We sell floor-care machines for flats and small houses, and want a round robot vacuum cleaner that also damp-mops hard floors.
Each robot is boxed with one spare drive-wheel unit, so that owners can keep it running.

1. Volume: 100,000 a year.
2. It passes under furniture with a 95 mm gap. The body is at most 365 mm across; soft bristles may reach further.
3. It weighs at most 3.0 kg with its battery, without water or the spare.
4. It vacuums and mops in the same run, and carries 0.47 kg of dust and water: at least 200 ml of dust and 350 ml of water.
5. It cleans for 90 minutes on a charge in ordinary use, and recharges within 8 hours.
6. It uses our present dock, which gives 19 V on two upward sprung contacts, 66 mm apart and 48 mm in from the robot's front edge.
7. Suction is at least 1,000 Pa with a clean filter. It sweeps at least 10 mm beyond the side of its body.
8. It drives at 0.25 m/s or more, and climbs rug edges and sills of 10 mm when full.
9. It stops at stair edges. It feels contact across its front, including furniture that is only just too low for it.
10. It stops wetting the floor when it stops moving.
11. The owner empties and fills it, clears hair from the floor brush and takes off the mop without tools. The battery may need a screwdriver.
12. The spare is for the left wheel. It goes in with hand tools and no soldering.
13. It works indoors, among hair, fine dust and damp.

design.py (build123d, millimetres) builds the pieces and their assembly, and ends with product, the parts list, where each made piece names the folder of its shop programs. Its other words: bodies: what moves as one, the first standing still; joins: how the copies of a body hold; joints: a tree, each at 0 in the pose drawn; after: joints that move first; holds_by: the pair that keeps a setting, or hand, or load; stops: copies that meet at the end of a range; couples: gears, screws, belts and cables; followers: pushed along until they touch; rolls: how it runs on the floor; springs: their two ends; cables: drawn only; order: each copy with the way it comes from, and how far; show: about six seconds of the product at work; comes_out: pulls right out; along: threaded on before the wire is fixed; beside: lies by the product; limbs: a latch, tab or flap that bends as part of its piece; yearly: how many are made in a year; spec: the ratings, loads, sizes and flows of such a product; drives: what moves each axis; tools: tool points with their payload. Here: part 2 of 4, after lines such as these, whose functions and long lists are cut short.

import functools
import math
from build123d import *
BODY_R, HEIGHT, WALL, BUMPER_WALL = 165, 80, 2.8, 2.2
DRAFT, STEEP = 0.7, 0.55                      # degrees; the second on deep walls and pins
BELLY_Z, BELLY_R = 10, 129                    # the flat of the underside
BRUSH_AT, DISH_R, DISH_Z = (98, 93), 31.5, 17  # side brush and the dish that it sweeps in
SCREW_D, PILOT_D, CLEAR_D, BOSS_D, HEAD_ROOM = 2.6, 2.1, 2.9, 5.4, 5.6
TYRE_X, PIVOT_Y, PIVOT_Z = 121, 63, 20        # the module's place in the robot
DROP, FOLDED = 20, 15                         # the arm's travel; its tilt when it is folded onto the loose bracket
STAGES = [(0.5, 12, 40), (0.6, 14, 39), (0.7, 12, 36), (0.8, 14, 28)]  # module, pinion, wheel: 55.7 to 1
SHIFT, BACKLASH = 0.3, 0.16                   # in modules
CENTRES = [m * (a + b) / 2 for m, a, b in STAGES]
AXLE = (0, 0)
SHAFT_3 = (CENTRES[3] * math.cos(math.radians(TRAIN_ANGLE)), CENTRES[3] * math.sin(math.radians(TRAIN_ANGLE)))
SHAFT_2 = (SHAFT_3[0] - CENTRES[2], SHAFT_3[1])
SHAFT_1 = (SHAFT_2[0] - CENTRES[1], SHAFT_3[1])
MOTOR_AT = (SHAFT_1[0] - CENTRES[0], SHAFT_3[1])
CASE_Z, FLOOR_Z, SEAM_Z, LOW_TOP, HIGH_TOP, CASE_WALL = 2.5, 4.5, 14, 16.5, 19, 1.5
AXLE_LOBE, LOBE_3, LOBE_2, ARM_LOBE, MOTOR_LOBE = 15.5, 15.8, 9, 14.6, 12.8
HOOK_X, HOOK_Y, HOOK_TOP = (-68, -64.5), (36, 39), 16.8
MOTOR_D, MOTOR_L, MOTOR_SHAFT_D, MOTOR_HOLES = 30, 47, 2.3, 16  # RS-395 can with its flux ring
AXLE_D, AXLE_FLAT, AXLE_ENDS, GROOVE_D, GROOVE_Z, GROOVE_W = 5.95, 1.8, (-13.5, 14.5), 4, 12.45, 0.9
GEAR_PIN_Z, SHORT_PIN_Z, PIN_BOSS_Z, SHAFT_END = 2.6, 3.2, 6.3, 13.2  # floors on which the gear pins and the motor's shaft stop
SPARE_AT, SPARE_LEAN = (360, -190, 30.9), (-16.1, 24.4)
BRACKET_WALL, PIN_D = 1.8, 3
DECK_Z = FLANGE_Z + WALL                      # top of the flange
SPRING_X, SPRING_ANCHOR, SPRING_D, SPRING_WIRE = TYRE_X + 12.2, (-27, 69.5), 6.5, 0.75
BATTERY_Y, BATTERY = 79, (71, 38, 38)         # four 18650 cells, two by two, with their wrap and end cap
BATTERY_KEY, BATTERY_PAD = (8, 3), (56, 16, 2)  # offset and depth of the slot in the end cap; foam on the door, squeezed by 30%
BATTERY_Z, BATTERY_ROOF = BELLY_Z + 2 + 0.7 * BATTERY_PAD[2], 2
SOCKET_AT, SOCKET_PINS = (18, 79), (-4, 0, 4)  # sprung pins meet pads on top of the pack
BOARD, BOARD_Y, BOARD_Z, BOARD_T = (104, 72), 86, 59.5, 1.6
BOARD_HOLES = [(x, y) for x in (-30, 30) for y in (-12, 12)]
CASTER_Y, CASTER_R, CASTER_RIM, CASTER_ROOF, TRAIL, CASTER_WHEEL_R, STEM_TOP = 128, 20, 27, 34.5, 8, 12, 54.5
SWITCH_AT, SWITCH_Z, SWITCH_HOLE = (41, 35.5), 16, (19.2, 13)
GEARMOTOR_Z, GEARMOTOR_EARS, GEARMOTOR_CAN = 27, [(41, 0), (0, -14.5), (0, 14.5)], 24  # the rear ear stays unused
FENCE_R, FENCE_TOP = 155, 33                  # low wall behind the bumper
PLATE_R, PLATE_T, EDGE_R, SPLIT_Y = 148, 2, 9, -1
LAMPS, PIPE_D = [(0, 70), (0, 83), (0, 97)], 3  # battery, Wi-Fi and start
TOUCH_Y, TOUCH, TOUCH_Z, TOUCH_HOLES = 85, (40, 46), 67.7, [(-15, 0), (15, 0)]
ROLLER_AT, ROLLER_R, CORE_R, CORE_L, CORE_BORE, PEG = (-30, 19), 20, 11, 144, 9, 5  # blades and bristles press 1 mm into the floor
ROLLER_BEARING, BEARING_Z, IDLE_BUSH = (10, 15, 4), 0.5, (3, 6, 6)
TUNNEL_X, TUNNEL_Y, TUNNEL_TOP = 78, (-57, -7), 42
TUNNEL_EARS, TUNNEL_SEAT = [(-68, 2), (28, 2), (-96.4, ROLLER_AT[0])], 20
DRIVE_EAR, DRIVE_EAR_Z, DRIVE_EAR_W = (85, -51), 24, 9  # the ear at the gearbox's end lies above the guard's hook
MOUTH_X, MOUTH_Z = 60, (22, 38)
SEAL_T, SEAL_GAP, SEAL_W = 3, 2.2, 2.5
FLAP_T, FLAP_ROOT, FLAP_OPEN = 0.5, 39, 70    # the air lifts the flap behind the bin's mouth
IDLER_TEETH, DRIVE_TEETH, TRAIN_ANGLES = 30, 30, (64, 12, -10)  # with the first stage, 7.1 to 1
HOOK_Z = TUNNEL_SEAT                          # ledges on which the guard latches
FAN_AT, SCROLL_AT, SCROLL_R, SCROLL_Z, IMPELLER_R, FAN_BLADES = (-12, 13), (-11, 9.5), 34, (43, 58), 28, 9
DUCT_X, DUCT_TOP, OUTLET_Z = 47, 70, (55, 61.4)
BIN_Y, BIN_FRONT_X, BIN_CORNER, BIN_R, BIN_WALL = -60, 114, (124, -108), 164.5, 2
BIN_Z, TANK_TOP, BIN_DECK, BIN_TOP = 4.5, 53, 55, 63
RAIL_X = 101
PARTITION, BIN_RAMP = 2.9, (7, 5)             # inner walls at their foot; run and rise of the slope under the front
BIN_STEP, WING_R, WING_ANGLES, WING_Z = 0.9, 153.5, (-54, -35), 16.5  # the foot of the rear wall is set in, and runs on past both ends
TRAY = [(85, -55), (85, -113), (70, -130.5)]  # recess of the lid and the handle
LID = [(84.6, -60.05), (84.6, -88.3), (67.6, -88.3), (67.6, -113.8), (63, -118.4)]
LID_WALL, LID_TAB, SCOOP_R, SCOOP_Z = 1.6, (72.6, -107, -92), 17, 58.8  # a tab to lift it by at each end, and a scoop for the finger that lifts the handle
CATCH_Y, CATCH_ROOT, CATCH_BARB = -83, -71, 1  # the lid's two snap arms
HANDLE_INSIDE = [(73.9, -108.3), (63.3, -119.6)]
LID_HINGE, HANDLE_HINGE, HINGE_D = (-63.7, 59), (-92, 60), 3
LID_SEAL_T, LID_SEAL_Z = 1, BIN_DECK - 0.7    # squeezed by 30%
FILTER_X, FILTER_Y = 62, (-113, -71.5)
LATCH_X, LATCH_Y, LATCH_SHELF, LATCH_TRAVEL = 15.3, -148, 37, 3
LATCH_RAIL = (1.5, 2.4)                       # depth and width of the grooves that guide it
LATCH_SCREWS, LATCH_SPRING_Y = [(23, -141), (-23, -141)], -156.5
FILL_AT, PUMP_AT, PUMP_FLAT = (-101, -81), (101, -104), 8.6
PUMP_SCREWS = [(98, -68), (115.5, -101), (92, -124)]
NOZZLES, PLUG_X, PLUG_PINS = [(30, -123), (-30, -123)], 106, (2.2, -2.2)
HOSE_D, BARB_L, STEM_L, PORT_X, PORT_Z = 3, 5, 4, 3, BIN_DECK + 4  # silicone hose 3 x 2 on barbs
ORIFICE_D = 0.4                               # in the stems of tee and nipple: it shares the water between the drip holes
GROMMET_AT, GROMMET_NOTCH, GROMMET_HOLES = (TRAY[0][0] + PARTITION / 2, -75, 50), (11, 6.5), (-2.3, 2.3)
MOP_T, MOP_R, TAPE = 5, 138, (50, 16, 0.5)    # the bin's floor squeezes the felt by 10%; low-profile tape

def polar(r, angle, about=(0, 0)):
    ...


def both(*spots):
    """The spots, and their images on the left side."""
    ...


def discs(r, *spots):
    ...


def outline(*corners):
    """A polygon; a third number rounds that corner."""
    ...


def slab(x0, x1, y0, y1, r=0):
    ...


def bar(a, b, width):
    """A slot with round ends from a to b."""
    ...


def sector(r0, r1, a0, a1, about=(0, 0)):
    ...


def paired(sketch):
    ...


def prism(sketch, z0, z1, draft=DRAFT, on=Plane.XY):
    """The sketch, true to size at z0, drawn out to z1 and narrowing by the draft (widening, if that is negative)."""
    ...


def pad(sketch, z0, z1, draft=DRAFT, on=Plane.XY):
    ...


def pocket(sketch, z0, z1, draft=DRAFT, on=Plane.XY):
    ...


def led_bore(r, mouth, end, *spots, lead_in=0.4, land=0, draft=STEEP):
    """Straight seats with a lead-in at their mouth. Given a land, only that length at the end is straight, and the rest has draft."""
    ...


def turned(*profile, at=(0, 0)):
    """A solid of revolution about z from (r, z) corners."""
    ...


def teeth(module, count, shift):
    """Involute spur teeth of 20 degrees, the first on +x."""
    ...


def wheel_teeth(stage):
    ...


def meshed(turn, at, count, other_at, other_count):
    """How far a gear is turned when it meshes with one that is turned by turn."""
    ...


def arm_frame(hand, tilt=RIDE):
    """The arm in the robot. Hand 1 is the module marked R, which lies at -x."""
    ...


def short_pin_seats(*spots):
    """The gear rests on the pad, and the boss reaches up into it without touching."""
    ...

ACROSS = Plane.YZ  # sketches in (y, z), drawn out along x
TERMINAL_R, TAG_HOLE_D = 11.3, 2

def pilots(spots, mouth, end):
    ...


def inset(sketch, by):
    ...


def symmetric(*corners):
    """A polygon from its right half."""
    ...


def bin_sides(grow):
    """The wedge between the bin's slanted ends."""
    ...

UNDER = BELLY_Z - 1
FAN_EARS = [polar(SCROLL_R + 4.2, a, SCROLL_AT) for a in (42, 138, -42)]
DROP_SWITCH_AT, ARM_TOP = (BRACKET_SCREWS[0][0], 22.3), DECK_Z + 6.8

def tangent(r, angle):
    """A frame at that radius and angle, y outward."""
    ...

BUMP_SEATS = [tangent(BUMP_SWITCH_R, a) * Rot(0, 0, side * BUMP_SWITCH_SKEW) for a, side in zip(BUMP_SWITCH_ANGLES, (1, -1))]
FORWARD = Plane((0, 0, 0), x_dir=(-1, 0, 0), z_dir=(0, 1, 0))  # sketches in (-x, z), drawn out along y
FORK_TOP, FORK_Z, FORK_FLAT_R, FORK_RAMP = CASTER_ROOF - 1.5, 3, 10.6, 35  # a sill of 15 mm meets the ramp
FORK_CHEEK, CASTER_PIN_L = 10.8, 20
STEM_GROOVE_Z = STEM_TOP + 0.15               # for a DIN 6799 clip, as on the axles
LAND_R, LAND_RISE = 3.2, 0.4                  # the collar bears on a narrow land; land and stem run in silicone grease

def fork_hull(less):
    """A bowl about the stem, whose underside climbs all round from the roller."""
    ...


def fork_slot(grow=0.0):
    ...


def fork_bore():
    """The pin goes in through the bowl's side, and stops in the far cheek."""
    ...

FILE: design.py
def make_caster_fork():
    with BuildPart() as p:
        add(fork_hull(0))
        cheeks = prism(slab(-FORK_CHEEK, FORK_CHEEK, -TRAIL - 3.5, -TRAIL + 3.5), 0, CASTER_WHEEL_R + 3.5, STEEP)
        rib = prism(slab(-0.9, 0.9, 0, CASTER_R), 0, CASTER_RIM, STEEP)
        add(fork_hull(1.8) - fork_slot(1.8) - cheeks - rib, mode=Mode.SUBTRACT)
        pad(discs(5.2), CASTER_RIM, FORK_TOP)
        add([fork_slot(), fork_bore()], mode=Mode.SUBTRACT)
        led_bore(2.46, FORK_TOP, CASTER_RIM - 2)
    return p.part


def make_caster_roller():
    r = CASTER_WHEEL_R
    half = [(PIN_D / 2 + 0.15, 7), (3.3, 7), (3.5, 1), (r - 2.9, 1), (r - 2.7, 7), (r - 1.2, 7), (r, 3, 8)]
    with BuildPart() as p:
        add(turned(*half, *[(x, -z, *rest) for x, z, *rest in reversed(half)], (PIN_D / 2 + 0.08, 0)))
    return p.part


def make_caster_stem():
    low, groove = FORK_TOP - 7.5, STEM_GROOVE_Z
    with BuildPart() as p:
        add(turned((0, low), (2.1, low), (2.5, low + 0.4), (2.5, FORK_TOP), (4.5, FORK_TOP, 0.4), (4.5, CASTER_ROOF - LAND_RISE, 0.4), (LAND_R, CASTER_ROOF), (2.5, CASTER_ROOF),
                   (2.5, groove), (GROOVE_D / 2, groove), (GROOVE_D / 2, groove + GROOVE_W), (2.5, groove + GROOVE_W), (2.5, groove + 2), (2.1, groove + 2.4), (0, groove + 2.4)))
    return p.part


TUFTS, TUFT_SLOPE, TUFT_R, TUFT_D, ARM_R, ARM_Z, SQUARE = (90, 210, 330), 13, 16, 2.2, 24, 13.5, 5.2
TUFT_SECTIONS = [(43, 0.3, 1.5, 1.8), (62, 1.9, 1.1, 3), (80, 5.5, 0.8, 4.2)]  # it lies bent on the floor: along the arm, lift, half height, half width
BRUSH_FOOT, BRUSH_SCREW_Z, BRUSH_SEAT = 6.2, 8, 10


def along_arm(angle):
    """A frame on the brush's axis whose z runs out and down along an arm."""
    return Pos(0, 0, ARM_Z) * Rot(0, 0, angle) * Rot(0, 90 + TUFT_SLOPE, 0)


def make_brush_hub(drilled=True):
    waist = ARM_Z - 11 * math.tan(math.radians(TUFT_SLOPE))
    with BuildPart() as p:
        add(turned((0, BRUSH_FOOT), (9.5, BRUSH_FOOT, 3), (11, waist), (10.8, 15.6), (9.2, 15.6), (8.4, BRUSH_FOOT + 2), (5.2, BRUSH_FOOT + 2), (5.1, 16.4), (0, 16.4)))
        for a in TUFTS:
            add(along_arm(a) * Rot(0, 0, 90) * turned((0, 10), (2, 10), (2, ARM_R, 0.6), (0, ARM_R)))
            if drilled:
                add(along_arm(a) * turned((0, TUFT_R - 0.66), (TUFT_D / 2, TUFT_R), (TUFT_D / 2, ARM_R + 1), (0, ARM_R + 1)), mode=Mode.SUBTRACT)
        half = SQUARE / 2 + 0.04
        pocket(slab(-half, half, -half, half), BRUSH_SEAT, 16.4, -STEEP)
        pocket(discs(HEAD_ROOM / 2), BRUSH_FOOT, BRUSH_SCREW_Z, 0)
        pocket(discs(1.4), BRUSH_SCREW_Z, BRUSH_SEAT, 0)
    return p.part


# ================================================================ roller unit
# The gearbox's own frame has the levels of the wheel's gear case: x forward from the roller's axis, y up, z toward +x.
IDLER_STAGE, DRIVE_STAGE = (STAGES[1][0], 0, IDLER_TEETH), (STAGES[1][0], 0, DRIVE_TEETH)
IDLER_AT = polar(STAGES[1][0] * (IDLER_TEETH + DRIVE_TEETH) / 2, TRAIN_ANGLES[0])
REDUCER_AT = polar(STAGES[1][0] * (IDLER_TEETH + STAGES[1][1]) / 2, TRAIN_ANGLES[1], IDLER_AT)
ROLLER_MOTOR_AT = polar(CENTRES[0], TRAIN_ANGLES[2], REDUCER_AT)
GEARBOX_POSTS = [(-10, 13), (15, -3.5)]
GEARBOX_SCREW = polar(13.8, 60, ROLLER_MOTOR_AT)
GEARBOX = Plane((TUNNEL_X - CASE_Z, *ROLLER_AT), x_dir=(0, 1, 0), z_dir=(1, 0, 0))
GUARD_HOOKS = [Pos(-45, TUNNEL_Y[1]), Pos(14, TUNNEL_Y[1]), Pos(TUNNEL_X, -50) * Rot(0, 0, -90), Pos(-TUNNEL_X, -50) * Rot(0, 0, 90)]
STOP_X, STOP_HALF, STOP_LIP, BEARING_BOSS_R = (-89, -80.5), 6, 1.2, 8.9
MOUTH_LAND = BIN_Y + SEAL_GAP - 0.2
GUARD_GAP = 19                                # half the guard's opening


def gearbox_plan(less=0.0):
    return (bar(AXLE, IDLER_AT, 2 * (11.6 - less)) + bar(REDUCER_AT, ROLLER_MOTOR_AT, 2 * (MOTOR_LOBE - less)))


def tunnel(less):
    foot, (back, front) = BELLY_Z if less else TUNNEL_SEAT, TUNNEL_Y
    lean = (TUNNEL_TOP - foot) * math.tan(math.radians(DRAFT))
    section = outline((back + less, foot), (back + less + lean, TUNNEL_TOP - less, 1), (front - less - lean, TUNNEL_TOP - less, ROLLER_R + 1.8 - less), (front - less, foot))
    return prism(section, -100, TUNNEL_X, 0, ACROSS) & prism(slab(less - TUNNEL_X, TUNNEL_X - less if less else 100, -100, 100), foot, TUNNEL_TOP + 1)


def tunnel_openings():
    """Notches that are open downward: the mouth, and room for the boss of the bearing."""
    y = ROLLER_AT[0]
    return [prism(slab(-MOUTH_X - 0.4, MOUTH_X + 0.4, TUNNEL_Y[0] - 3, TUNNEL_Y[0] + 4), UNDER, MOUTH_Z[1]),
            prism(slab(TUNNEL_X - 4, TUNNEL_X + 1, y - BEARING_BOSS_R - 0.4, y + BEARING_BOSS_R + 0.4), UNDER, ROLLER_AT[1] + BEARING_BOSS_R + 0.3)]


def ear_plans():
    return [bar(at, (at[0], TUNNEL_Y[1] - 1), 8) & slab(-100, 100, TUNNEL_Y[1] - 1.2, 20) for at in TUNNEL_EARS[:2]] + [bar(TUNNEL_EARS[2], (STOP_X[0], ROLLER_AT[0]), 6.6) & slab(-110, STOP_X[0] - 1, -100, 0)]


def drive_ear():
    """A channel on the end wall, forked for its screw, so that the mould's slide forms it."""
    (x, y), half = DRIVE_EAR, DRIVE_EAR_W / 2
    section = Pos(y, DRIVE_EAR_Z) * (slab(-half, half, 0, 6) - slab(1.5 - half, half - 1.5, 2, 7))
    with BuildPart() as p:
        pad(section, x, TUNNEL_X, -STEEP, ACROSS)
        pad(section, x, x + 4, STEEP, ACROSS)
        pocket(bar(DRIVE_EAR, (x + 6, y), CLEAR_D), DRIVE_EAR_Z - 1, DRIVE_EAR_Z + 3, 0)
    return p.part


@functools.cache
def make_roller_housing():
    y, z = ROLLER_AT
    nest = slab(STOP_X[0] - 2.3, 1 - TUNNEL_X, y - STOP_HALF - 2.2, y + STOP_HALF + 2.2)
    with BuildPart() as p:
        add(tunnel(0))
        pad(nest, TUNNEL_SEAT, z + STOP_HALF + 2)
        add(prism(slab(-TUNNEL_X, 100, *TUNNEL_Y) + nest, TUNNEL_SEAT, BELLY_Z) & prism(slab(-100, TUNNEL_X, -100, 0), BELLY_Z, TUNNEL_SEAT, 0))
        pad(paired(slab(39, 40.6, -54, -46)), TUNNEL_TOP - 0.5, OUTLET_Z[0] - 2)  # rests for the duct
        pad(slab(-MOUTH_X - 5.5, MOUTH_X + 5.5, MOUTH_LAND - 0.1, TUNNEL_Y[0] + 1.5), TUNNEL_SEAT, MOUTH_Z[1] + 2.6, STEEP)  # land for the mouth's seal
        for plan in ear_plans():
            pad(plan, TUNNEL_SEAT, TUNNEL_SEAT + 2, 0)
        add(drive_ear())
        for at in GUARD_HOOKS:
            add(at * prism(slab(-4, 4, -1, 0.8), HOOK_Z, BELLY_Z))
        add(tunnel(2), mode=Mode.SUBTRACT)
        pocket(slab(STOP_X[0] - 0.3, 4 - TUNNEL_X, y - STOP_HALF - 0.2, y + STOP_HALF + 0.2), UNDER, z + STOP_HALF)
        add(tunnel_openings(), mode=Mode.SUBTRACT)
        pad(discs(BOSS_D / 2 + 0.1, *GEARBOX_POSTS), CASE_Z, SEAM_Z, STEEP, GEARBOX)
        pocket(discs(PILOT_D / 2 + 0.03, *GEARBOX_POSTS), SEAM_Z, CASE_Z, STEEP, GEARBOX)
        pocket(discs(CLEAR_D / 2, *TUNNEL_EARS), TUNNEL_SEAT, TUNNEL_SEAT + 2, 0)
    return p.part


ROLLER_MOTOR_SCREWS = [(ROLLER_MOTOR_AT[0], ROLLER_MOTOR_AT[1] + side * MOTOR_HOLES / 2) for side in (1, -1)]


def make_roller_gear_case():
    with BuildPart() as p:
        pad(gearbox_plan(), CASE_Z, SEAM_Z)
        pocket(gearbox_plan(CASE_WALL + 0.1), FLOOR_Z, SEAM_Z, -DRAFT)
        pad(discs(5, *GEARBOX_POSTS) + discs(3, GEARBOX_SCREW), CASE_Z, FLOOR_Z, 2)
        pad(discs(BOSS_D / 2, GEARBOX_SCREW), FLOOR_Z, SEAM_Z)
        short_pin_seats(IDLER_AT, REDUCER_AT)
        # the ball bearing stops on a lip, which also keeps hair from it
        pad(discs(BEARING_BOSS_R), CASE_Z, BEARING_Z - 1, 0)
        led_bore(ROLLER_BEARING[1] / 2 - 0.04, FLOOR_Z, BEARING_Z, lead_in=0.3)
        pocket(discs(6.7), BEARING_Z, BEARING_Z - 1, 0)
        pocket(discs(BOSS_D / 2 + 0.2, *GEARBOX_POSTS) + discs(5.1, ROLLER_MOTOR_AT) + discs(1.4, *ROLLER_MOTOR_SCREWS), CASE_Z, FLOOR_Z, 0)
        pilots([GEARBOX_SCREW], SEAM_Z, FLOOR_Z)
    return p.part


def make_roller_gear_cover():
    with BuildPart() as p:
        pad(gearbox_plan(0.12) + discs(4.9, *GEARBOX_POSTS) + discs(3, GEARBOX_SCREW), SEAM_Z, LOW_TOP, 0)
        pocket(gearbox_plan(CASE_WALL + 0.1) - discs(3, GEARBOX_SCREW), SEAM_Z, LOW_TOP - CASE_WALL, 0)
        pad(discs(2.4, REDUCER_AT), LOW_TOP - CASE_WALL, 13.6, 1)
        pad(discs(2.4, IDLER_AT) + discs(3.6), LOW_TOP - CASE_WALL, 13.6, 1)
        led_bore(1.03, 13.6, SHORT_PIN_Z + 12.1, IDLER_AT, REDUCER_AT, lead_in=0.3)
        pocket(discs(2.1), 13.6, LOW_TOP, 0)
        pocket(discs(CLEAR_D / 2, *GEARBOX_POSTS, GEARBOX_SCREW), SEAM_Z, LOW_TOP, 0)
    return p.part


def make_idler_gear():
    with BuildPart() as p:
        pad(wheel_teeth(IDLER_STAGE), 5, 8.8, 0)
        pad(discs(1.9), 13.4, 8.8, -STEEP)
        pocket(discs(2.6), 5, PIN_BOSS_Z + 0.2, 0)
        pocket(discs(1.08), 5, 13.4, -STEEP)
    return p.part


def square(size):
    return slab(-size / 2, size / 2, -size / 2, size / 2, 0.6)


def make_drive_gear():
    with BuildPart() as p:
        pad(teeth(DRIVE_STAGE[0], DRIVE_TEETH, SHIFT), 5, 8.8, 0)
        r = ROLLER_BEARING[0] / 2 + 0.02
        add(turned((0, -0.5), (r - 0.3, -0.5), (r, -0.2), (r, FLOOR_Z), (r + 0.6, FLOOR_Z), (r + 0.6, 5), (0, 5)))
        pad(discs(3), 8.8, 13.4, STEEP)
        pad(discs(2), 13.4, 16.2, 0)
        pocket(square(PEG), 5, -0.5, -5)  # flared, so that the roller can be tilted out
        pocket(discs(1.2), 5, 12.5, STEEP)
    return p.part


SLOT_ANGLES = range(0, 360, 60)


def rooted(neck, foot, bottom, shoulder, tip):
    """A radial strip with a T foot, along x."""
    return outline((bottom, -foot), (shoulder, -foot), (shoulder, -neck), (tip, -neck), (tip, neck), (shoulder, neck), (shoulder, foot), (bottom, foot))


def core_section():
    return discs(CORE_R) - square(CORE_BORE) - [Rot(0, 0, a) * rooted(1, 1.9, 7.5, 9.4, 12) for a in SLOT_ANGLES]


def blade_section():
    return rooted(0.8, 1.7, 7.7, 9.2, ROLLER_R)


def make_roller_core():
    with BuildPart() as p:
        pad(core_section(), -CORE_L / 2, CORE_L / 2, 0)
    return p.part


def make_roller_blade():
    with BuildPart() as p:
        pad(blade_section(), -CORE_L / 2, CORE_L / 2, 0)
    return p.part


def make_roller_cap():
    """Its inner face on z = 0; the square peg takes the drive, the blind bore the idle pin."""
    with BuildPart() as p:
        pad(discs(15), 0, 2, 0)
        pad(square(CORE_BORE + 0.08), 0, -8, STEEP)
        pad(square(PEG), 2, 8, STEEP)
        pocket(discs(2.8), -8, -1, 1)
        led_bore(PIN_D / 2 - 0.02, 8, 0, lead_in=0.3)
    return p.part


def make_end_stop():
    """It grips the bush of the idle end; its lip and the pin's head keep it on the roller."""
    length = STOP_X[1] - STOP_X[0]
    with BuildPart() as p:
        pad(slab(-STOP_HALF, STOP_HALF, BELLY_Z - ROLLER_AT[1], STOP_HALF, 1), 0, length, 0)
        led_bore(IDLE_BUSH[1] / 2 - 0.15, 0, length - STOP_LIP)
        pocket(discs(PIN_D / 2 + 0.5), 0, length, 0)
    return p.part


GUARD_Z = BELLY_Z - 2


def ramp(less):
    y, back, top, foot = ROLLER_AT[0] - GUARD_GAP - 1.5 * less, MOUTH_LAND, MOUTH_Z[0] - less, BELLY_Z - less
    section = outline((y, foot), (back + 1.5 - less, top), (back - less, top), (back - less - 0.15, foot))
    return prism(section, -70, 70, 0, ACROSS) & prism(slab(less - MOUTH_X, MOUTH_X - less, -70, 0), foot, top + 1)


def hook_windows():
    """They leave square barbs in front, and barbs of 45 degrees behind: the guard's rear edge pulls down, then its front slides off."""
    slope = prism(outline((-1, 0), (2, 0), (2, HOOK_Z - 1.15), (0, HOOK_Z + 0.85), (-1, HOOK_Z + 0.85)), -4, 4, 0, ACROSS)
    square, sloped = (prism(slab(-3.4, 3.4, -0.7, 1.1), GUARD_Z - 1, HOOK_Z + top) for top in (0.05, 1))
    return [at * window for at, window in zip(GUARD_HOOKS, 2 * [square] + 2 * [sloped & slope])]


@functools.cache
def make_roller_guard():
    y, back = ROLLER_AT[0], BIN_Y + 0.7
    hook = outline((0.2, GUARD_Z), (2.4, GUARD_Z), (2.2, HOOK_Z + 3), (1.3, HOOK_Z + 3), (0.2, HOOK_Z + 1))
    with BuildPart() as p:
        pad(slab(-92, TUNNEL_X - 0.2, back, TUNNEL_Y[1] + 2.5, 2) + slab(0, TUNNEL_X + 2.5, -55, -45), GUARD_Z, BELLY_Z, 0)
        pocket(slab(-75.5, 75.5, y - GUARD_GAP, y + GUARD_GAP, 2), GUARD_Z, BELLY_Z, 0)
        # the ramp up to the bin's mouth; the mouth's seal bears on its back
        add(ramp(0))
        add(ramp(2), mode=Mode.SUBTRACT)
        # two keys behind the housing keep the front barbs on their ledges; their lead-in draws the guard back as it shuts
        wall = TUNNEL_Y[0] + 0.05
        key = outline((wall, BELLY_Z), (wall, BELLY_Z + 1.5), (wall - 1.3, BELLY_Z + 4.5), (wall - 2.1, BELLY_Z + 4.5), (wall - 2.2, BELLY_Z))
        add(prism(key, -70, 70, 0, ACROSS) & prism(paired(slab(MOUTH_X + 1.5, MOUTH_X + 5.5, -70, 0)), BELLY_Z, BELLY_Z + 5, STEEP))
        for at in GUARD_HOOKS:
            add(at * (prism(hook, -4, 4, 0, ACROSS) & prism(slab(-3.15, 3.15, -1, 4), GUARD_Z, HOOK_Z + 4)))
        add(hook_windows(), mode=Mode.SUBTRACT)
    return p.part


def lip_section():
    y = ROLLER_AT[0] - GUARD_GAP
    return outline((y - 2.8, GUARD_Z), (y, GUARD_Z), (y, GUARD_Z - 1), (y + 7, 0), (y + 5.6, 0), (y - 2.8, GUARD_Z - 1))


def make_guard_lip():
    with BuildPart() as p:
        pad(lip_section(), -72, 72, 0, ACROSS)
    return p.part


# ================================================================ fan
FAN_MOTOR_SCREWS = [(FAN_AT[0], FAN_AT[1] + side * MOTOR_HOLES / 2) for side in (1, -1)]
DUCT_END = BIN_Y + SEAL_GAP
IMPELLER_Z, IMPELLER_BORE = 4.5, 6            # the shaft stops in the blind bore, which sets the gap to the duct
IMPELLER_T, IMPELLER_FLAT_R = 3, 12           # the thick middle of the back plate, which keeps the blades from dishing it


def scroll_plan(grow, reach):
    x, y = SCROLL_AT
    return discs(SCROLL_R + grow, SCROLL_AT) + slab(x - reach, x, y - SCROLL_R - grow + 0.05, y - SCROLL_R + 19 + grow)


def duct_plan(less):
    x, y, r = *FAN_AT, 21 - less
    return discs(r, FAN_AT) + outline((x - r + 0.3, y), (less - DUCT_X, -30), (less - DUCT_X, DUCT_END - less), (DUCT_X - less, DUCT_END - less), (DUCT_X - less, -38 - less / 2), (x + r - 0.3, y - less / 2))


@functools.cache
def make_fan_scroll():
    low, high = SCROLL_Z
    with BuildPart() as p:
        pad(scroll_plan(2, 48), high, low)
        pad(discs(BOSS_D / 2 + 0.2, *FAN_EARS), high, low)
        pocket(scroll_plan(0, 52), high, low + 2)
        pocket(discs(5.1, FAN_AT) + discs(1.4, *FAN_MOTOR_SCREWS), low, low + 2, 0)
        pilots(FAN_EARS, high, (low + high) / 2 + 0.5)
        pilots(FAN_EARS, low, (low + high) / 2 - 0.5)
    return p.part


def make_impeller():
    """Backward-curved blades on a back plate that thins toward its rim; it turns clockwise, seen from above."""
    with BuildSketch() as blade:
        with BuildLine():
            ThreePointArc(polar(13, 0), polar(20.5, 27), polar(IMPELLER_R - 0.2, 46))
            ThreePointArc(polar(13, 8), polar(20.5, 32.5), polar(IMPELLER_R - 0.2, 50.5))
            Line(polar(13, 0), polar(13, 8))
            Line(polar(IMPELLER_R - 0.2, 46), polar(IMPELLER_R - 0.2, 50.5))
        make_face()
    with BuildPart() as p:
        add(turned((0, 0), (IMPELLER_R + 0.3, 0), (IMPELLER_R + 0.2, 1.4), (IMPELLER_FLAT_R, IMPELLER_T), (3.2, IMPELLER_T), (3, IMPELLER_BORE + 1.2), (0, IMPELLER_BORE + 1.2)))
        for k in range(FAN_BLADES):
            pad(Rot(0, 0, 360 * k / FAN_BLADES) * blade.sketch, 1.4, 9.8)
        led_bore(MOTOR_SHAFT_D / 2 - 0.02, 0, IMPELLER_BORE, lead_in=0.3)
    return p.part


@functools.cache
def make_duct():
    floor = SCROLL_Z[1]
    with BuildPart() as p:
        pad(scroll_plan(2, 48) + discs(3.6, *FAN_EARS) + duct_plan(0), floor, floor + 2, 0)
        pad(duct_plan(0), floor + 2, DUCT_TOP)
        pad(slab(-DUCT_X, DUCT_X, DUCT_END, -40), floor, OUTLET_Z[0] - 2)
        pocket(duct_plan(2), floor + 2, DUCT_TOP, -DRAFT)
        pocket(slab(2 - DUCT_X, DUCT_X - 2, DUCT_END - 2, -42), floor + 2, OUTLET_Z[0])
        pocket(discs(15, FAN_AT) + discs(CLEAR_D / 2, *FAN_EARS), floor, floor + 2, 0)
    return p.part


def make_duct_lid():
    with BuildPart() as p:
        pad(duct_plan(0), DUCT_TOP, DUCT_TOP + 1.8, 0)
        pad(slab(2.1 - DUCT_X, DUCT_X - 2.1, DUCT_END, DUCT_END + 1.8), DUCT_TOP, OUTLET_Z[1])
    return p.part


def frame_seal(half, low, high):
    with BuildPart() as p:
        pad(slab(-half - SEAL_W, half + SEAL_W, low - SEAL_W, high + SEAL_W, 1 + SEAL_W) - slab(-half, half, low, high, 1), 0, SEAL_T, 0)
    return p.part


def make_mouth_seal():
    return frame_seal(MOUTH_X + 0.4, *MOUTH_Z)


def make_duct_seal():
    return frame_seal(DUCT_X - 2, *OUTLET_Z)


# ================================================================ bin
def bin_plan(less=0.0):
    return bin_sides(-less) & discs(BIN_R - less)


def latch_notch(grow=0.0):
    x = LATCH_X + grow
    return slab(-x, x, -180, LATCH_Y + grow) + slab(-x - LATCH_RAIL[0], x + LATCH_RAIL[0], LATCH_Y - LATCH_RAIL[1] - grow, LATCH_Y + grow)


def bin_hull(less):
    (run, rise), foot, ramp_z = BIN_RAMP, BIN_R - BIN_STEP - less, BIN_Z + 1.15 * less
    hull = prism(bin_plan(less), TANK_TOP, BIN_Z + less, STEEP) & turned((0, BIN_Z + less), (140, BIN_Z + less, 20), (175, BIN_Z + less + 16), (175, 60), (0, 60))
    return (hull - prism(paired(slab(RAIL_X - 0.3 - less, 140, -200, 0)), DECK_Z + less, 0, -STEEP)
            - turned((foot, DECK_Z + less), (200, DECK_Z + less), (200, 0), (foot - 0.3, 0))
            - prism(outline((BIN_Y - 2 * run, ramp_z - rise), (BIN_Y + run, ramp_z + 2 * rise), (BIN_Y + run, ramp_z - rise)), -140, 140, 0, ACROSS))


def bin_wings(less=0.0):
    return paired(sector(WING_R + less, BIN_R - BIN_STEP - 0.3 - less, WING_ANGLES[0], WING_ANGLES[1] - math.degrees(less / WING_R)))


def mouth_window():
    return prism(slab(-MOUTH_X, MOUTH_X, *MOUTH_Z, 2), BIN_Y - BIN_WALL - 1, BIN_Y + 40, 0, FORWARD)


def dust_plan(grow=0.0):
    x = FILTER_X + 1.5 + grow
    return slab(-x, x, FILTER_Y[0] - 1.5 - grow, 5 - grow, 3 + grow)


def tank_plan(less):
    """The tank's opening under the deck."""
    lean = (TANK_TOP - BIN_Z) * math.tan(math.radians(STEEP))
    return (bin_plan(BIN_WALL + less) - dust_plan(PARTITION - lean + less) - latch_notch(BIN_WALL + 0.1 + less)) & slab(-200, TRAY[0][0] + lean - less, -200, 0)


WING_TOP, SOCKET_Z = DECK_Z - 0.3, BIN_Z + BIN_WALL + 1
TAPES = [*[Pos(x, BIN_Y - BIN_RAMP[0] - 9) for x in (-68, 0, 68)], *[tangent(124, a) for a in (-121, -59)]]  # along the mop's front edge and its rear


def tape_seats(grow):
    return Sketch() + [at * slab(*[side * (size / 2 + grow) for size in TAPE[:2] for side in (-1, 1)]) for at in TAPES]


@functools.cache
def make_bin_body():
    (x, y, _), seat = GROMMET_AT, MOP_T + 2 * TAPE[2]
    with BuildPart() as p:
        add(bin_hull(0))
        pad(bin_wings(), WING_TOP, WING_Z)
        pad(bin_wings() & bin_plan(0.6), WING_TOP, DECK_Z + 0.5, 0)
        pocket(bin_wings(1.8) - slab(-RAIL_X - 1.5, RAIL_X + 1.5, -200, 0), WING_Z, WING_TOP - 2)
        # dust chamber, pump chamber and tank
        walls = (dust_plan(PARTITION) - dust_plan()) + slab(TRAY[0][0], TRAY[0][0] + PARTITION, -170, 0)
        add(bin_hull(BIN_WALL) - prism(walls, BIN_Z, TANK_TOP + 1, STEEP) - prism(latch_notch(BIN_WALL + 0.1), TANK_TOP + 1, BIN_Z, -STEEP), mode=Mode.SUBTRACT)
        # a hose fitting is cemented over each drip hole; the notch in the partition takes the grommet
        pad(discs(3, *NOZZLES), BIN_Z + BIN_WALL, SOCKET_Z + STEM_L)
        led_bore(HOSE_D / 2 + 0.03, SOCKET_Z + STEM_L, SOCKET_Z, *NOZZLES, lead_in=0.3)
        pocket(discs(0.45, *NOZZLES), BIN_Z, SOCKET_Z, -STEEP)
        pocket(slab(x - 3, x + 3, y - GROMMET_NOTCH[0] / 2, y + GROMMET_NOTCH[0] / 2), TANK_TOP - GROMMET_NOTCH[1], TANK_TOP, -STEEP)
        add(mouth_window(), mode=Mode.SUBTRACT)
        # the mop's tapes lie sunk, so that the whole floor backs it
        pad(tape_seats(1.8), BIN_Z + 1, seat + 1.7, 0)
        pocket(tape_seats(0.3), BIN_Z - 1, seat, 0)
        # the finger recess, and the hollow under its shelf
        pocket(latch_notch(), LATCH_SHELF, TANK_TOP + 1, -STEEP)
        pocket(latch_notch() & discs(BIN_R - BIN_STEP - BIN_WALL - 0.3), BIN_Z - 1, LATCH_SHELF - BIN_WALL, STEEP)
        pad(discs(1.9, (0, LATCH_SPRING_Y)), LATCH_SHELF, LATCH_SHELF + 2.5, 0)
    return p.part


def make_mouth_flap():
    """It hangs by its upper edge behind the mouth, and keeps the dust in when the fan stops."""
    with BuildPart() as p:
        pad(slab(-MOUTH_X - 2, MOUTH_X + 2, MOUTH_Z[0] - 2, FLAP_ROOT + 3, 1), 0, FLAP_T, 0)
    return p.part


HINGES = (LID_HINGE, HANDLE_HINGE)


def hinge_slots(y, width):
    return paired(slab(TRAY[0][0] + 0.3 * (width < HINGE_D) - (width > HINGE_D), TRAY[0][0] + 3.5, y - width / 2, y + width / 2))


def filter_opening():
    return slab(-FILTER_X, FILTER_X, *FILTER_Y, 3)


def plenum():
    """The part of the lid that lies over the filter."""
    return symmetric((LID[2][0], LID[0][1]), *LID[3:])


def lid_seat(less=0.0):
    return inset(plenum(), less - 0.7) & slab(-100, 100, -200, LID_HINGE[0] - 2.3 - less)


def make_lid_seal():
    """The lid's rim and the screen's flange both bear on it."""
    with BuildPart() as p:
        pad(lid_seat(0.1) - filter_opening(), 0, LID_SEAL_T, 0)
    return p.part


@functools.cache
def make_tank_deck():
    with BuildPart() as p:
        pad(bin_plan() - latch_notch(0.15) - filter_opening() - discs(8.2, PUMP_AT) - slab(90, 107, -92, -73, 2), TANK_TOP, BIN_DECK, 0)
        pocket(lid_seat(), LID_SEAL_Z, BIN_DECK, 0)
        # a lip plugs into the tank all round, and the lap is filled with solvent cement; two tongues locate the top for welding
        x, y, _ = GROMMET_AT
        pad(tank_plan(0.1) - tank_plan(1.3) - slab(x - 5, x + 5, y - GROMMET_NOTCH[0] / 2 - 2.2, y + GROMMET_NOTCH[0] / 2 + 2.2), TANK_TOP, TANK_TOP - 2, 0)
        tongue = bin_plan(BIN_WALL + 0.1) - bin_plan(BIN_WALL + 1.1)
        pad(tongue & (slab(-130, -92, -135, -66) + slab(35, 60, -170, -135)), BIN_DECK, BIN_DECK + 1.5, 0)
        pad(Pos(*PUMP_AT) * slab(-PUMP_FLAT - 1.5, -PUMP_FLAT - 0.1, -5, 5), BIN_DECK, BIN_DECK + 2, 0)
        pad(discs(9.8, FILL_AT), BIN_DECK, BIN_TOP - 2)
        pocket(discs(8, FILL_AT), BIN_TOP, TANK_TOP, STEEP)
        for y, z in HINGES:
            pad(hinge_slots(y, HINGE_D - 0.1), BIN_DECK, z - HINGE_D / 2 - 0.1, STEEP)
        # the handle's heels meet two stops when it stands up
        pad(paired(slab(81.5, 84.7, HANDLE_HINGE[0] - 5.3, HANDLE_HINGE[0] - 2.27)), BIN_DECK, HANDLE_HINGE[1] - 2, 0)
        for spots, top, foot in ((LATCH_SCREWS, BIN_TOP - 1.7, TANK_TOP), (PUMP_SCREWS, BIN_DECK + 3, TANK_TOP - 3)):
            pad(discs(BOSS_D / 2, *spots), BIN_DECK, top)
            if foot < TANK_TOP:
                pad(discs(BOSS_D / 2 - 0.3, *spots), TANK_TOP, foot, 0)
            pilots(spots, top, foot + 1)
    return p.part


def top_plan(less=0.0):
    tray = inset(symmetric(*TRAY), -less) if less else symmetric(*TRAY)
    return (bin_plan(less) - tray - latch_notch(less + 0.15)) & slab(-200, TRAY[0][0] - 0.2 - less, -200, 0)


def hinge_notches():
    """Open downward, for the pins of lid and handle and for the lid's barbs."""
    return [*[prism(hinge_slots(y, HINGE_D + 0.3), BIN_DECK - 1, z + HINGE_D / 2 + 0.1, STEEP) for y, z in HINGES],
            prism(hinge_slots(CATCH_Y, 5), BIN_DECK - 1, LID_HINGE[1] + CATCH_BARB - 0.4, STEEP)]


@functools.cache
def make_bin_top():
    with BuildPart() as p:
        pad(top_plan(), BIN_DECK, BIN_TOP)
        pocket(top_plan(1.8), BIN_DECK, BIN_TOP - 2)
        add(hinge_notches(), mode=Mode.SUBTRACT)
        pocket(discs(8.5, FILL_AT) + discs(4.3, *LATCH_SCREWS), BIN_TOP - 2, BIN_TOP, 0)
    return p.part


def plug_notch():
    return prism(slab(PLUG_X - 5, PLUG_X + 5, BIN_Y - 3, BIN_Y + 1), BIN_DECK - 1, BIN_DECK + 5.1, STEEP)


@functools.cache
def make_pump_cover():
    plan = bin_plan() & slab(TRAY[0][0], 200, -200, 0)
    with BuildPart() as p:
        pad(plan, BIN_DECK, BIN_TOP)
        pocket(inset(plan, 1.8), BIN_DECK, BIN_TOP - 2)
        pad(discs(8, PUMP_AT), BIN_TOP, BIN_TOP + 0.5, 10)
        pad(discs(4, *PUMP_SCREWS), BIN_TOP - 2, BIN_DECK + 3, 0)
        pocket(discs(HEAD_ROOM / 2, *PUMP_SCREWS), BIN_DECK + 4.6, BIN_TOP, -DRAFT)
        pocket(discs(CLEAR_D / 2, *PUMP_SCREWS), BIN_DECK, BIN_TOP, 0)
        add([*hinge_notches(), plug_notch()], mode=Mode.SUBTRACT)
    return p.part


def hinge_pins(at, start):
    return [prism(discs(HINGE_D / 2, at), side * start, side * (TRAY[0][0] + 3), 0, ACROSS) for side in (1, -1)]

def lid_reliefs():
    """The front is cut back so that it can swing, the air leaves by its middle, and wings and tabs are open below."""
    y, z = LID_HINGE
    return [prism(outline((y + 5, z + 2.4), (y + 3.6, z + 2.4), (y + 3.5, z - 1.4), (y, z - 4), (y, z - 6), (y + 5, z - 6)), -100, 100, 0, ACROSS),
            prism(slab(2 - DUCT_X, DUCT_X - 2, y - 3, y + 5), BIN_DECK - 1, OUTLET_Z[1]),
            prism(paired(slab(LID[2][0] - 0.2, LID[0][0] - LID_WALL, LID_TAB[1] - 1, y - 0.3)), BIN_DECK - 1, OUTLET_Z[1])]


@functools.cache
def make_bin_lid():
    x, z, scoop = LID[0][0], LID_HINGE[1], (0, LID[-1][1])
    with BuildPart() as p:
        pad(symmetric(*LID), BIN_DECK, BIN_TOP)
        pocket(inset(plenum(), LID_WALL) & slab(-100, 100, -200, LID_HINGE[0] - 0.3), BIN_DECK, OUTLET_Z[1])
        add(lid_reliefs(), mode=Mode.SUBTRACT)
        pad(paired(slab(LID[2][0] - 1, *LID_TAB)), OUTLET_Z[1], BIN_TOP, 0)
        pad(discs(SCOOP_R + LID_WALL, scoop) & inset(plenum(), 0.8), OUTLET_Z[1], SCOOP_Z - LID_WALL)
        pocket(discs(SCOOP_R, scoop), BIN_TOP, SCOOP_Z)
        pad(discs(2, (0, -94)), BIN_TOP, BIN_TOP + 0.2, 0)
        pad(paired(slab(27, 37, -96.6, -95.4) + slab(31.4, 32.6, -101, -91)), OUTLET_Z[1], BIN_DECK + 2.1)
        pad(paired(slab(FILTER_X + 1, FILTER_X + 2.2, FILTER_Y[0] + 5, FILTER_Y[1] - 5)), OUTLET_Z[1], BIN_DECK + 2)  # they press the filter's frame down
        pad(slab(-0.6, 0.6, LID_HINGE[0] - 5, LID_HINGE[0] + 2), OUTLET_Z[1], LID_HINGE[1] - 1)
        add(hinge_pins(LID_HINGE, x - 1))
        # a slot frees each wing's wall as a snap arm; its barb of 45 degrees goes in and out with some 10 N at the tabs
        pocket(paired(slab(x - LID_WALL - 1, x - LID_WALL, LID[1][1] - 1, CATCH_ROOT)), OUTLET_Z[1], BIN_TOP, 0)
        barb = outline((x - 0.2, z - CATCH_BARB - 0.2), (x + CATCH_BARB, z), (x - 0.2, z + CATCH_BARB + 0.2))
        pad(paired(barb), CATCH_Y - 2, CATCH_Y + 2, 0, FORWARD)
    return p.part


def make_bin_handle():
    """A flat bail, flush with the top, with room for a finger under it; it lies on the rib along its outer edge, whose ends carry the pins and heels."""
    x, (y, z) = TRAY[0][0] - 0.4, HANDLE_HINGE
    plan = symmetric((x, y + 2), (x, TRAY[1][1] + 0.2, 3), (TRAY[2][0] - 0.2, TRAY[2][1] + 0.4, 3))
    edge = lambda less: symmetric((x - less, y), (x - less, TRAY[1][1] + 0.2 + less / 3, 3), (TRAY[2][0] - 0.2 - less / 2, TRAY[2][1] + 0.4 + less, 3))
    with BuildPart() as p:
        pad(plan - symmetric((HANDLE_INSIDE[0][0], y + 3), *[(*corner, 2) for corner in HANDLE_INSIDE]), z, BIN_TOP, 1)
        pad((edge(0.3) - edge(2.7)) & slab(-100, 100, -200, y - 6.5), z, BIN_DECK, 1)
        pad(paired(slab(x - 2.4, x, y - 8, y + 3)), z, z - 2, 1)
        add(hinge_pins(HANDLE_HINGE, x - 1))
    return p.part


LEDGE_Z, CATCH_X = LATCH_SHELF + 8, 13


def make_latch():
    x, y = LATCH_X - 0.2, LATCH_Y - 0.2
    plan = (slab(-x, x, -170, y) & discs(BIN_R + 0.5)) + slab(-x - LATCH_RAIL[0], x + LATCH_RAIL[0], y + 0.4 - LATCH_RAIL[1], y)
    catch = outline((y, BIN_TOP - 1), (y - 3, BIN_TOP - 1), (y - 3, BIN_TOP + 4.4), (y - 2.6, BIN_TOP + 4.4), (y, BIN_TOP + 2.5))
    with BuildPart() as p:
        pad(plan, LEDGE_Z, BIN_TOP, STEEP)
        pocket(slab(1.8 - x, x - 1.8, -180, y - 3, 2), LEDGE_Z + 2, BIN_TOP + 1, -STEEP)
        pocket(outline((y - 7, BIN_TOP + 1), (y - 9, LEDGE_Z + 8, 6), (-166, LEDGE_Z + 3), (-170, LEDGE_Z + 3), (-170, BIN_TOP + 1)), -20, 20, 0, ACROSS)
        add(prism(catch, -20, 20, 0, ACROSS) & prism(slab(-CATCH_X, CATCH_X, y - 2.9, y - 0.1), BIN_TOP, BIN_TOP + 6, STEEP))
        pad(discs(1.9, (0, LATCH_SPRING_Y)), LEDGE_Z, LATCH_SHELF + 2.5 + LATCH_TRAVEL, 0)
    return p.part


def make_latch_plate():
    with BuildPart() as p:
        pad(slab(-28.5, 28.5, -170, TRAY[2][1] - 1.5, 1.5) & discs(BIN_R - 6), BIN_TOP, BIN_TOP + 2, 0)
        pad(discs(4.1, *LATCH_SCREWS), BIN_TOP, BIN_TOP - 1.7, 0)
        pocket(discs(HEAD_ROOM / 2, *LATCH_SCREWS), BIN_TOP - 0.2, BIN_TOP + 2, 0)
        pocket(discs(CLEAR_D / 2, *LATCH_SCREWS) + slab(-CATCH_X - 0.2, CATCH_X + 0.2, LATCH_Y - 3.3, LATCH_Y - 0.1), BIN_TOP - 2, BIN_TOP + 2, 0)
    return p.part


def grommet_holes(reach):
    return prism(discs(HOSE_D / 2, *[(y, 0) for y in GROMMET_HOLES]), -3, reach, 0, ACROSS)


def make_hose_grommet():
    """It shuts the pump's chamber off from the tank: two flanges straddle the partition, and notch and deck squeeze the web between them by 10 to 15%."""
    half, top = GROMMET_NOTCH[0] / 2, TANK_TOP - GROMMET_AT[2]
    with BuildPart() as p:
        pad(slab(-1.5, 1.5, -half - 0.6, half + 0.6), top + 0.55, top - GROMMET_NOTCH[1] - 0.55, STEEP)
        pad(paired(slab(1, 2.4, -half - 2, half + 2)), top + 0.55, top - GROMMET_NOTCH[1] - 2, STEEP)
        add(grommet_holes(3), mode=Mode.SUBTRACT)
    return p.part


def make_fill_plug():
    with BuildPart() as p:
        pad(discs(12) + bar((0, -8), (-2, -24), 12), 0, 1.3, 0)
        pad(discs(8.25), 0, -6, 0)
        pocket(discs(6.2), -6, 0)
        pocket(discs(0.3), 0, 1.3, 0)  # the tank's vent, too fine to drip
    return p.part


def mop_plan():
    return slab(-RAIL_X + 1, RAIL_X - 1, -170, BIN_Y - BIN_RAMP[0], 6) & discs(MOP_R)


def make_mop():
    with BuildPart() as p:
        pad(mop_plan(), 0, MOP_T, 0)
    return p.part


# ================================================================ boards
def board(size, holes):
    with BuildPart() as p:
        pad(slab(-size[0] / 2, size[0] / 2, -size[1] / 2, size[1] / 2, 3), 0, BOARD_T, 0)
        pocket(discs(CLEAR_D / 2, *holes), 0, BOARD_T, 0)
    return p.part


def make_main_board():
    return board(BOARD, BOARD_HOLES)


def make_touch_board():
    return board(TOUCH, TOUCH_HOLES)


def coil(d, wire, length):
    with BuildPart() as p:
        pad(discs(d / 2) - discs(d / 2 - wire), 0, length, 0)
    return p.part


SPRING_FROM = arm_frame(-1) * Pos(-HOOK_X[1], sum(HOOK_Y) / 2, SPRING_X - TYRE_X)
SPRING_ENDS = (SPRING_FROM.position + Vector(0, -0.3, 0), Vector(SPRING_X, SPRING_ANCHOR[0] + 0.15, SPRING_ANCHOR[1]))
SPRING_L = round((SPRING_ENDS[1] - SPRING_ENDS[0]).length, 1)


def make_wheel_spring():
    return coil(SPRING_D, SPRING_WIRE, SPRING_L)


def make_latch_spring():
    return coil(5.2, 0.45, LEDGE_Z - LATCH_SHELF)


# ================================================================ bought parts
def cross_screw(d, length, head_d, head_h, point):
    with BuildPart() as p:
        add(turned((0, -length), (0.1 * d if point > 1 else d / 2 - point, -length), (d / 2, point - length), (d / 2, 0), (head_d / 2, 0), (head_d / 2, head_h, head_h / 2), (0, head_h)))
        pocket(slab(-0.28 * head_d, 0.28 * head_d, -0.3, 0.3) + slab(-0.3, 0.3, -0.28 * head_d, 0.28 * head_d), head_h, head_h / 2, 0)
    return p.part


def make_screw(length=8):
    return cross_screw(SCREW_D, length, 4.9, 2.16, 2.08)


def make_machine_screw(length):
    return cross_screw(2.5, length, 5, 2.1, 0.3)


def make_dowel(d, length):
    with BuildPart() as p:
        Cylinder(d / 2, length, align=(Align.CENTER, Align.CENTER, Align.MIN))
        chamfer(p.edges().filter_by(GeomType.CIRCLE), d / 10)
    return p.part


def make_bush(bore, outside, length):
    """A sintered bush, or one ring of a ball bearing."""
    with BuildPart() as p:
        pad(discs(outside / 2) - discs(bore / 2), 0, length, 0)
        chamfer(p.edges().filter_by(GeomType.CIRCLE), 0.2)
    return p.part


def make_headed_pin(d, length):
    """Its tip on z = 0."""
    with BuildPart() as p:
        add(turned((0, 0), (d / 2 - 0.4, 0), (d / 2, 0.7), (d / 2, length), (d / 2 + 1, length), (d / 2 + 1, length + 1), (0, length + 1)))
    return p.part


def make_e_clip(groove, outside, thickness):
    jaw, mouth = 0.42 * groove, 0.62 * groove
    with BuildPart() as p:
        pad(discs(outside / 2) - discs(groove / 2) - outline((0, -jaw), (jaw, -jaw), (outside / 2 + 0.5, -mouth), (outside / 2 + 0.5, mouth), (jaw, jaw), (0, jaw)), 0, thickness, 0)
    return p.part


def make_motor_can(d, length):
    """Front face on z = 0, two M2.5 holes along y, two solder tags on the end cap."""
    with BuildPart() as p:
        add(turned((0, -length), (d / 2, -length, 0.8), (d / 2, 0, 0.8), (5, 0), (5, 2), (0, 2)))
        pad(discs(0.9, (TERMINAL_R, 0), (-TERMINAL_R, 0)), -length, -length - 3, 0)
        pocket(discs(MOTOR_SHAFT_D / 2 + 0.03), 2, -length, 0)
        pocket(discs(d / 2 - 5), -6, 4 - length, 0)
        pocket(discs(1.25, (0, MOTOR_HOLES / 2), (0, -MOTOR_HOLES / 2)), 0, -4.5, 0)
    return p.part


def make_motor_rotor(d, length, front, back):
    with BuildPart() as p:
        pad(discs(MOTOR_SHAFT_D / 2), front, -length - back, 0)
        chamfer(p.edges().filter_by(GeomType.CIRCLE), 0.2)
        pad(discs(d / 2 - 5.5), -6.1, 4.1 - length, 0)
    return p.part


def make_encoder_magnet():
    with BuildPart() as p:
        pad(discs(6), 0, 2.5, 0)
        led_bore(MOTOR_SHAFT_D / 2 - 0.01, 2.5, 0, lead_in=0.3)
    return p.part


def make_gearmotor_case():
    """Flat gearbox with an upright motor; its ears lie on z = 0 and its output on the z axis."""
    with BuildPart() as p:
        pad(bar((0, 0), (GEARMOTOR_CAN, 0), 20) + discs(12.5, (GEARMOTOR_CAN, 0)), -6, 6, 0)
        for ear in GEARMOTOR_EARS:
            pad(bar((0, 0), ear, 7), 0, 2, 0)
        pad(discs(12.2, (GEARMOTOR_CAN, 0)), 6, 25, 0)
        pad(discs(3.2, (GEARMOTOR_CAN, 0)), 25, 26.5, 0)
        pocket(discs(CLEAR_D / 2, *GEARMOTOR_EARS), 0, 2, 0)
        pocket(discs(3.95), -6, -4, 0)
        pocket(discs(8), -4, 0, 0)
    return p.part


def make_gearmotor_output():
    with BuildPart() as p:
        pad(discs(7.9), -3.95, -0.05, 0)
        pad(discs(3.9), -3.95, 16.8 - GEARMOTOR_Z, 0)
        pad(slab(-SQUARE / 2, SQUARE / 2, -SQUARE / 2, SQUARE / 2), 16.8 - GEARMOTOR_Z, BRUSH_SEAT - GEARMOTOR_Z, 0)
        pocket(discs(1.25), BRUSH_SEAT - GEARMOTOR_Z, BRUSH_SEAT + 7.5 - GEARMOTOR_Z, 0)
    return p.part


def make_tuft():
    r, root = TUFT_D / 2 + 0.045, ARM_R + 0.5
    with BuildPart() as p:
        pad(discs(r), TUFT_R, root, 0)
        for along, lift, height, width in [(root, 0, r, r), *TUFT_SECTIONS]:
            with BuildSketch(Plane((-lift, 0, along))):
                Ellipse(height, width)
        loft()
    return p.part


def make_brush_strip():
    """One row of tufts in a backing with the blades' T foot."""
    pitch = CORE_L / 24
    with BuildPart() as p:
        pad(blade_section(), -CORE_L / 2, CORE_L / 2, 0)
        for z in (k * pitch - CORE_L / 2 for k in range(1, 24)):
            pocket(outline((CORE_R + 0.5, z - 1.2), (ROLLER_R + 1, z - 0.1), (ROLLER_R + 1, z + 0.1), (CORE_R + 0.5, z + 1.2)), -2, 2, 0, Plane.XZ)
    return p.part


def make_battery():
    """The slot in its end cap lets it in one way only."""
    (length, width, height), (y, depth) = BATTERY, BATTERY_KEY
    with BuildPart() as p:
        pad(slab(-width / 2, width / 2, 0, height, 9), -length / 2, length / 2, 0, ACROSS)
        pocket(slab(length / 2 - depth, length, y - 2, y + 2), 0, height, 0)
    return p.part


def make_rocker_switch():
    """Its bezel bears on z = 0, with the body above."""
    x, y = (size / 2 - 0.1 for size in SWITCH_HOLE)
    with BuildPart() as p:
        pad(slab(-10.5, 10.5, -7.5, 7.5), 0, -2, 0)
        pad(outline((-7.3, -2), (-7.3, -5.5), (0, -3.2), (7.3, -3), (7.3, -2)), -5, 5, 0, Plane.XZ)
        pad(slab(-x, x, -y, y), 0, 12, 0)
        pad(paired(outline((x - 0.05, 1.65), (x + 0.5, 1.65), (x - 0.05, 8))), -3, 3, 0, Plane.XZ)
        pad(paired(slab(3.1, 3.9, -2.4, 2.4)), 12, 19, 0)
    return p.part


def make_microswitch():
    """13 x 6 case on z = 0, with its two mounting holes on x and its lever toward +y."""
    with BuildPart() as p:
        pad(slab(-6.4, 6.4, -1.5, 5) - discs(1, (-3.25, 0), (3.25, 0)), 0, 5.8, 0)
        pad(slab(-6, -4.8, 5, 5.8), 0, 1.25, 0)
        pad(slab(-6, -4.8, 5, 5.8), 4.55, 5.8, 0)
        pad(Sketch() + [slab(x - 0.45, x + 0.45, -5, -1.5) for x in (-5.08, 0, 5.08)], 2.7, 3.1, 0)
    return p.part


def make_switch_lever():
    with BuildPart() as p:
        pad(outline((-5.4, 5.3), (5.2, 7.65), (5.15, 7.85), (-5.45, 5.5)) + discs(0.28, (-5.4, 5.3)), 1.3, 4.5, 0)
    return p.part


def make_cliff_sensor():
    """Its ear lies on z = 0, 8 behind the two lenses that look down."""
    with BuildPart() as p:
        pad(slab(-8, 8, -3.5, 3.5, 1), -6.5, 6, 0)
        pad(bar((0, -8), (0, 0), 6.5), 0, 2, 0)
        pocket(discs(CLEAR_D / 2, (0, -8)), 0, 2, 0)
        pocket(discs(2, (-4, 0), (4, 0)), -6.5, -5, 0)
    return p.part


def make_infrared_eye():
    """It hangs under its boss at z = 0 and looks along +y."""
    with BuildPart() as p:
        pad(bar((0, 0), (0, 6), 6.5), 0, -2, 0)
        pad(slab(-7, 7, 4, 12, 1), 0, -13, 0)
        pad(discs(2.4, (-3.3, -9), (3.3, -9)), 12, 15, 10, FORWARD)
        pocket(discs(CLEAR_D / 2), 0, -2, 0)
    return p.part


def make_small_module(length, width):
    """A board with one screw hole at the origin and a shield or chip on top."""
    with BuildPart() as p:
        pad(slab(-4, length - 4, -width / 2, width / 2, 1) - discs(CLEAR_D / 2), 0, BOARD_T, 0)
        pad(slab(4.5, length - 6, 1.5 - width / 2, width / 2 - 1.5), BOARD_T, BOARD_T + 2.2, 0)
    return p.part


def make_tank_contact(pins):
    """The block for two sprung pins, or two pads; its shoulders bear behind a notch, and it faces -y from y = 0."""
    with BuildPart() as p:
        pad(slab(-4.9, 4.9, 0, 2.4), 0, 5, 0)
        pad(slab(-6.2, 6.2, 2.4 if pins else 1.95, 4), 0, 5, 0)
        pocket(discs(0.9 if pins else 1.5, *[(x, 2.5) for x in PLUG_PINS]), 0, 4, 0, FORWARD)
    return p.part


def make_contact(d):
    """A pad, or a sprung pin as it stands when pushed in by 1.2 mm."""
    with BuildPart() as p:
        pad(discs(d / 2), 0, 5, 0)
    return p.part


def make_battery_socket():
    with BuildPart() as p:
        pad(slab(-7.45, 7.45, -3.95, 3.95, 1), 1.2, BATTERY_ROOF, 0)
        pad(slab(-9, 9, -5.5, 5.5, 1), BATTERY_ROOF, BATTERY_ROOF + 2, 0)
        pocket(discs(1.2, *[(x, 0) for x in SOCKET_PINS]), 0, 5, 0)
    return p.part


def make_light_pipe():
    with BuildPart() as p:
        pad(discs(PIPE_D / 2), 0, -9, 0)
    return p.part


def make_touch_spring():
    return coil(7.4, 0.4, HEIGHT - PLATE_T - TOUCH_Z - BOARD_T)


def barb():
    """For a hose of 2 mm bore, from z = 0."""
    return turned((0.6, 0), (1.1, 0), (1.1, BARB_L / 2), (1.4, BARB_L / 2), (0.9, BARB_L), (0.6, BARB_L))


PORT_Y, TEE_Z = 6.5, STEM_L + 3


def make_pump():
    """Its two ports point along +y; a flat on its flange keeps it from turning."""
    with BuildPart() as p:
        add(turned((0, -24), (8, -24), (8, 0), (10, 0), (10, 2), (7.5, 2), (7.5, BIN_TOP - 2 - BIN_DECK), (0, BIN_TOP - 2 - BIN_DECK)))
        pocket(slab(-11, -PUMP_FLAT, -10, 10), 0, 2, 0)
        for x in (-PORT_X, PORT_X):
            add(FORWARD.location * Pos(x, PORT_Z - BIN_DECK, PORT_Y) * barb())
    return p.part


def make_hose_fitting(tee):
    """A plain stem with an orifice from z = 0, a collar and a barb; the tee has a second barb toward -x."""
    top = TEE_Z + 2 if tee else STEM_L + 1
    with BuildPart() as p:
        pad(discs(HOSE_D / 2), 0, top, 0)
        pad(discs(2.3), STEM_L, STEM_L + 1, 0)
        add(Pos(0, 0, top) * barb())
        if tee:
            add(Pos(-0.9, 0, TEE_Z) * Rot(0, -90, 0) * barb())
            pocket(discs(0.5, (0, TEE_Z)), 0, -2, 0, ACROSS)
        pocket(discs(ORIFICE_D / 2), 0, STEM_L, 0)
        pocket(discs(0.6), STEM_L, top, 0)
    return p.part


def make_filter():
    (back, front), pleats = FILTER_Y, 16
    pitch = (front - back - 4) / pleats
    ridges = [(back + 2 + k * pitch / 2, 1.2 if k % 2 == 0 else -7) for k in range(2 * pleats + 1)]
    with BuildPart() as p:
        pad(slab(-FILTER_X - 3, FILTER_X + 3, back - 3, front + 3, 6), 0, 1.2, 0)
        pad(slab(1.3 - FILTER_X, FILTER_X - 1.3, back + 1.3, front - 1.3, 2), 0, -10, 0)
        pocket(outline((back + 2, 2), *ridges, (front - 2, 2)), 2.5 - FILTER_X, FILTER_X - 2.5, 0, ACROSS)
    return p.part


def make_screen():
    (back, front), x = FILTER_Y, FILTER_X - 0.2
    with BuildPart() as p:
        pad(slab(-x - 3.2, x + 3.2, back - 3, front + 3, 6), 0, 0.8, 0)
        pad(slab(-x, x, back + 0.2, front - 0.2, 3), 0, -13, 0)
        pocket(slab(1 - x, x - 1, back + 1.2, front - 1.2, 2), 0.8, -12.5, 0)
    return p.part


def make_tape():
    with BuildPart() as p:
        pad(slab(-TAPE[0] / 2, TAPE[0] / 2, -TAPE[1] / 2, TAPE[1] / 2), 0, TAPE[2], 0)
    return p.part


# ================================================================ places
UPSIDE_DOWN = Rot(180, 0, 0)
TURN_3 = meshed(0, AXLE, STAGES[3][2], SHAFT_3, STAGES[3][1])
TURN_2 = meshed(TURN_3, SHAFT_3, STAGES[2][2], SHAFT_2, STAGES[2][1])
TURN_1 = meshed(TURN_2, SHAFT_2, STAGES[1][2], SHAFT_1, STAGES[1][1])
TURN_0 = meshed(TURN_1, SHAFT_1, STAGES[0][2], MOTOR_AT, STAGES[0][1])
TURN_IDLER = meshed(0, AXLE, DRIVE_TEETH, IDLER_AT, IDLER_TEETH)
TURN_REDUCER = meshed(TURN_IDLER, IDLER_AT, IDLER_TEETH, REDUCER_AT, STAGES[1][1])
TURN_ROLLER_MOTOR = meshed(TURN_REDUCER, REDUCER_AT, STAGES[0][2], ROLLER_MOTOR_AT, STAGES[0][1])

SPARE = Pos(*SPARE_AT) * Rot(*SPARE_LEAN, 0)
MODULES = {"left": (arm_frame(1), 1), "right": (arm_frame(-1), -1), "spare": (SPARE, 1)}
BRACKETS = {"left": Location(), "right": Location(), "spare": SPARE * arm_frame(1, FOLDED).inverse()}
ROLLER = Plane((0, *ROLLER_AT), x_dir=(0, 1, 0), z_dir=(1, 0, 0)).location
GEARMOTORS = [Pos(*at) * Rot(0, 0, 180 * (at[0] > 0)) for at in both(BRUSH_AT)]
OVERTURNED = Pos(0, 0, 5.8) * Rot(0, 180, 0)  # the switches on the left lie on their other face
SWITCHES = [Pos(*DROP_SWITCH_AT, ARM_TOP), Pos(-DROP_SWITCH_AT[0], DROP_SWITCH_AT[1], ARM_TOP) * OVERTURNED,
            BUMP_SEATS[0] * Pos(0, 0, FENCE_TOP), BUMP_SEATS[1] * Pos(0, 0, FENCE_TOP) * OVERTURNED]
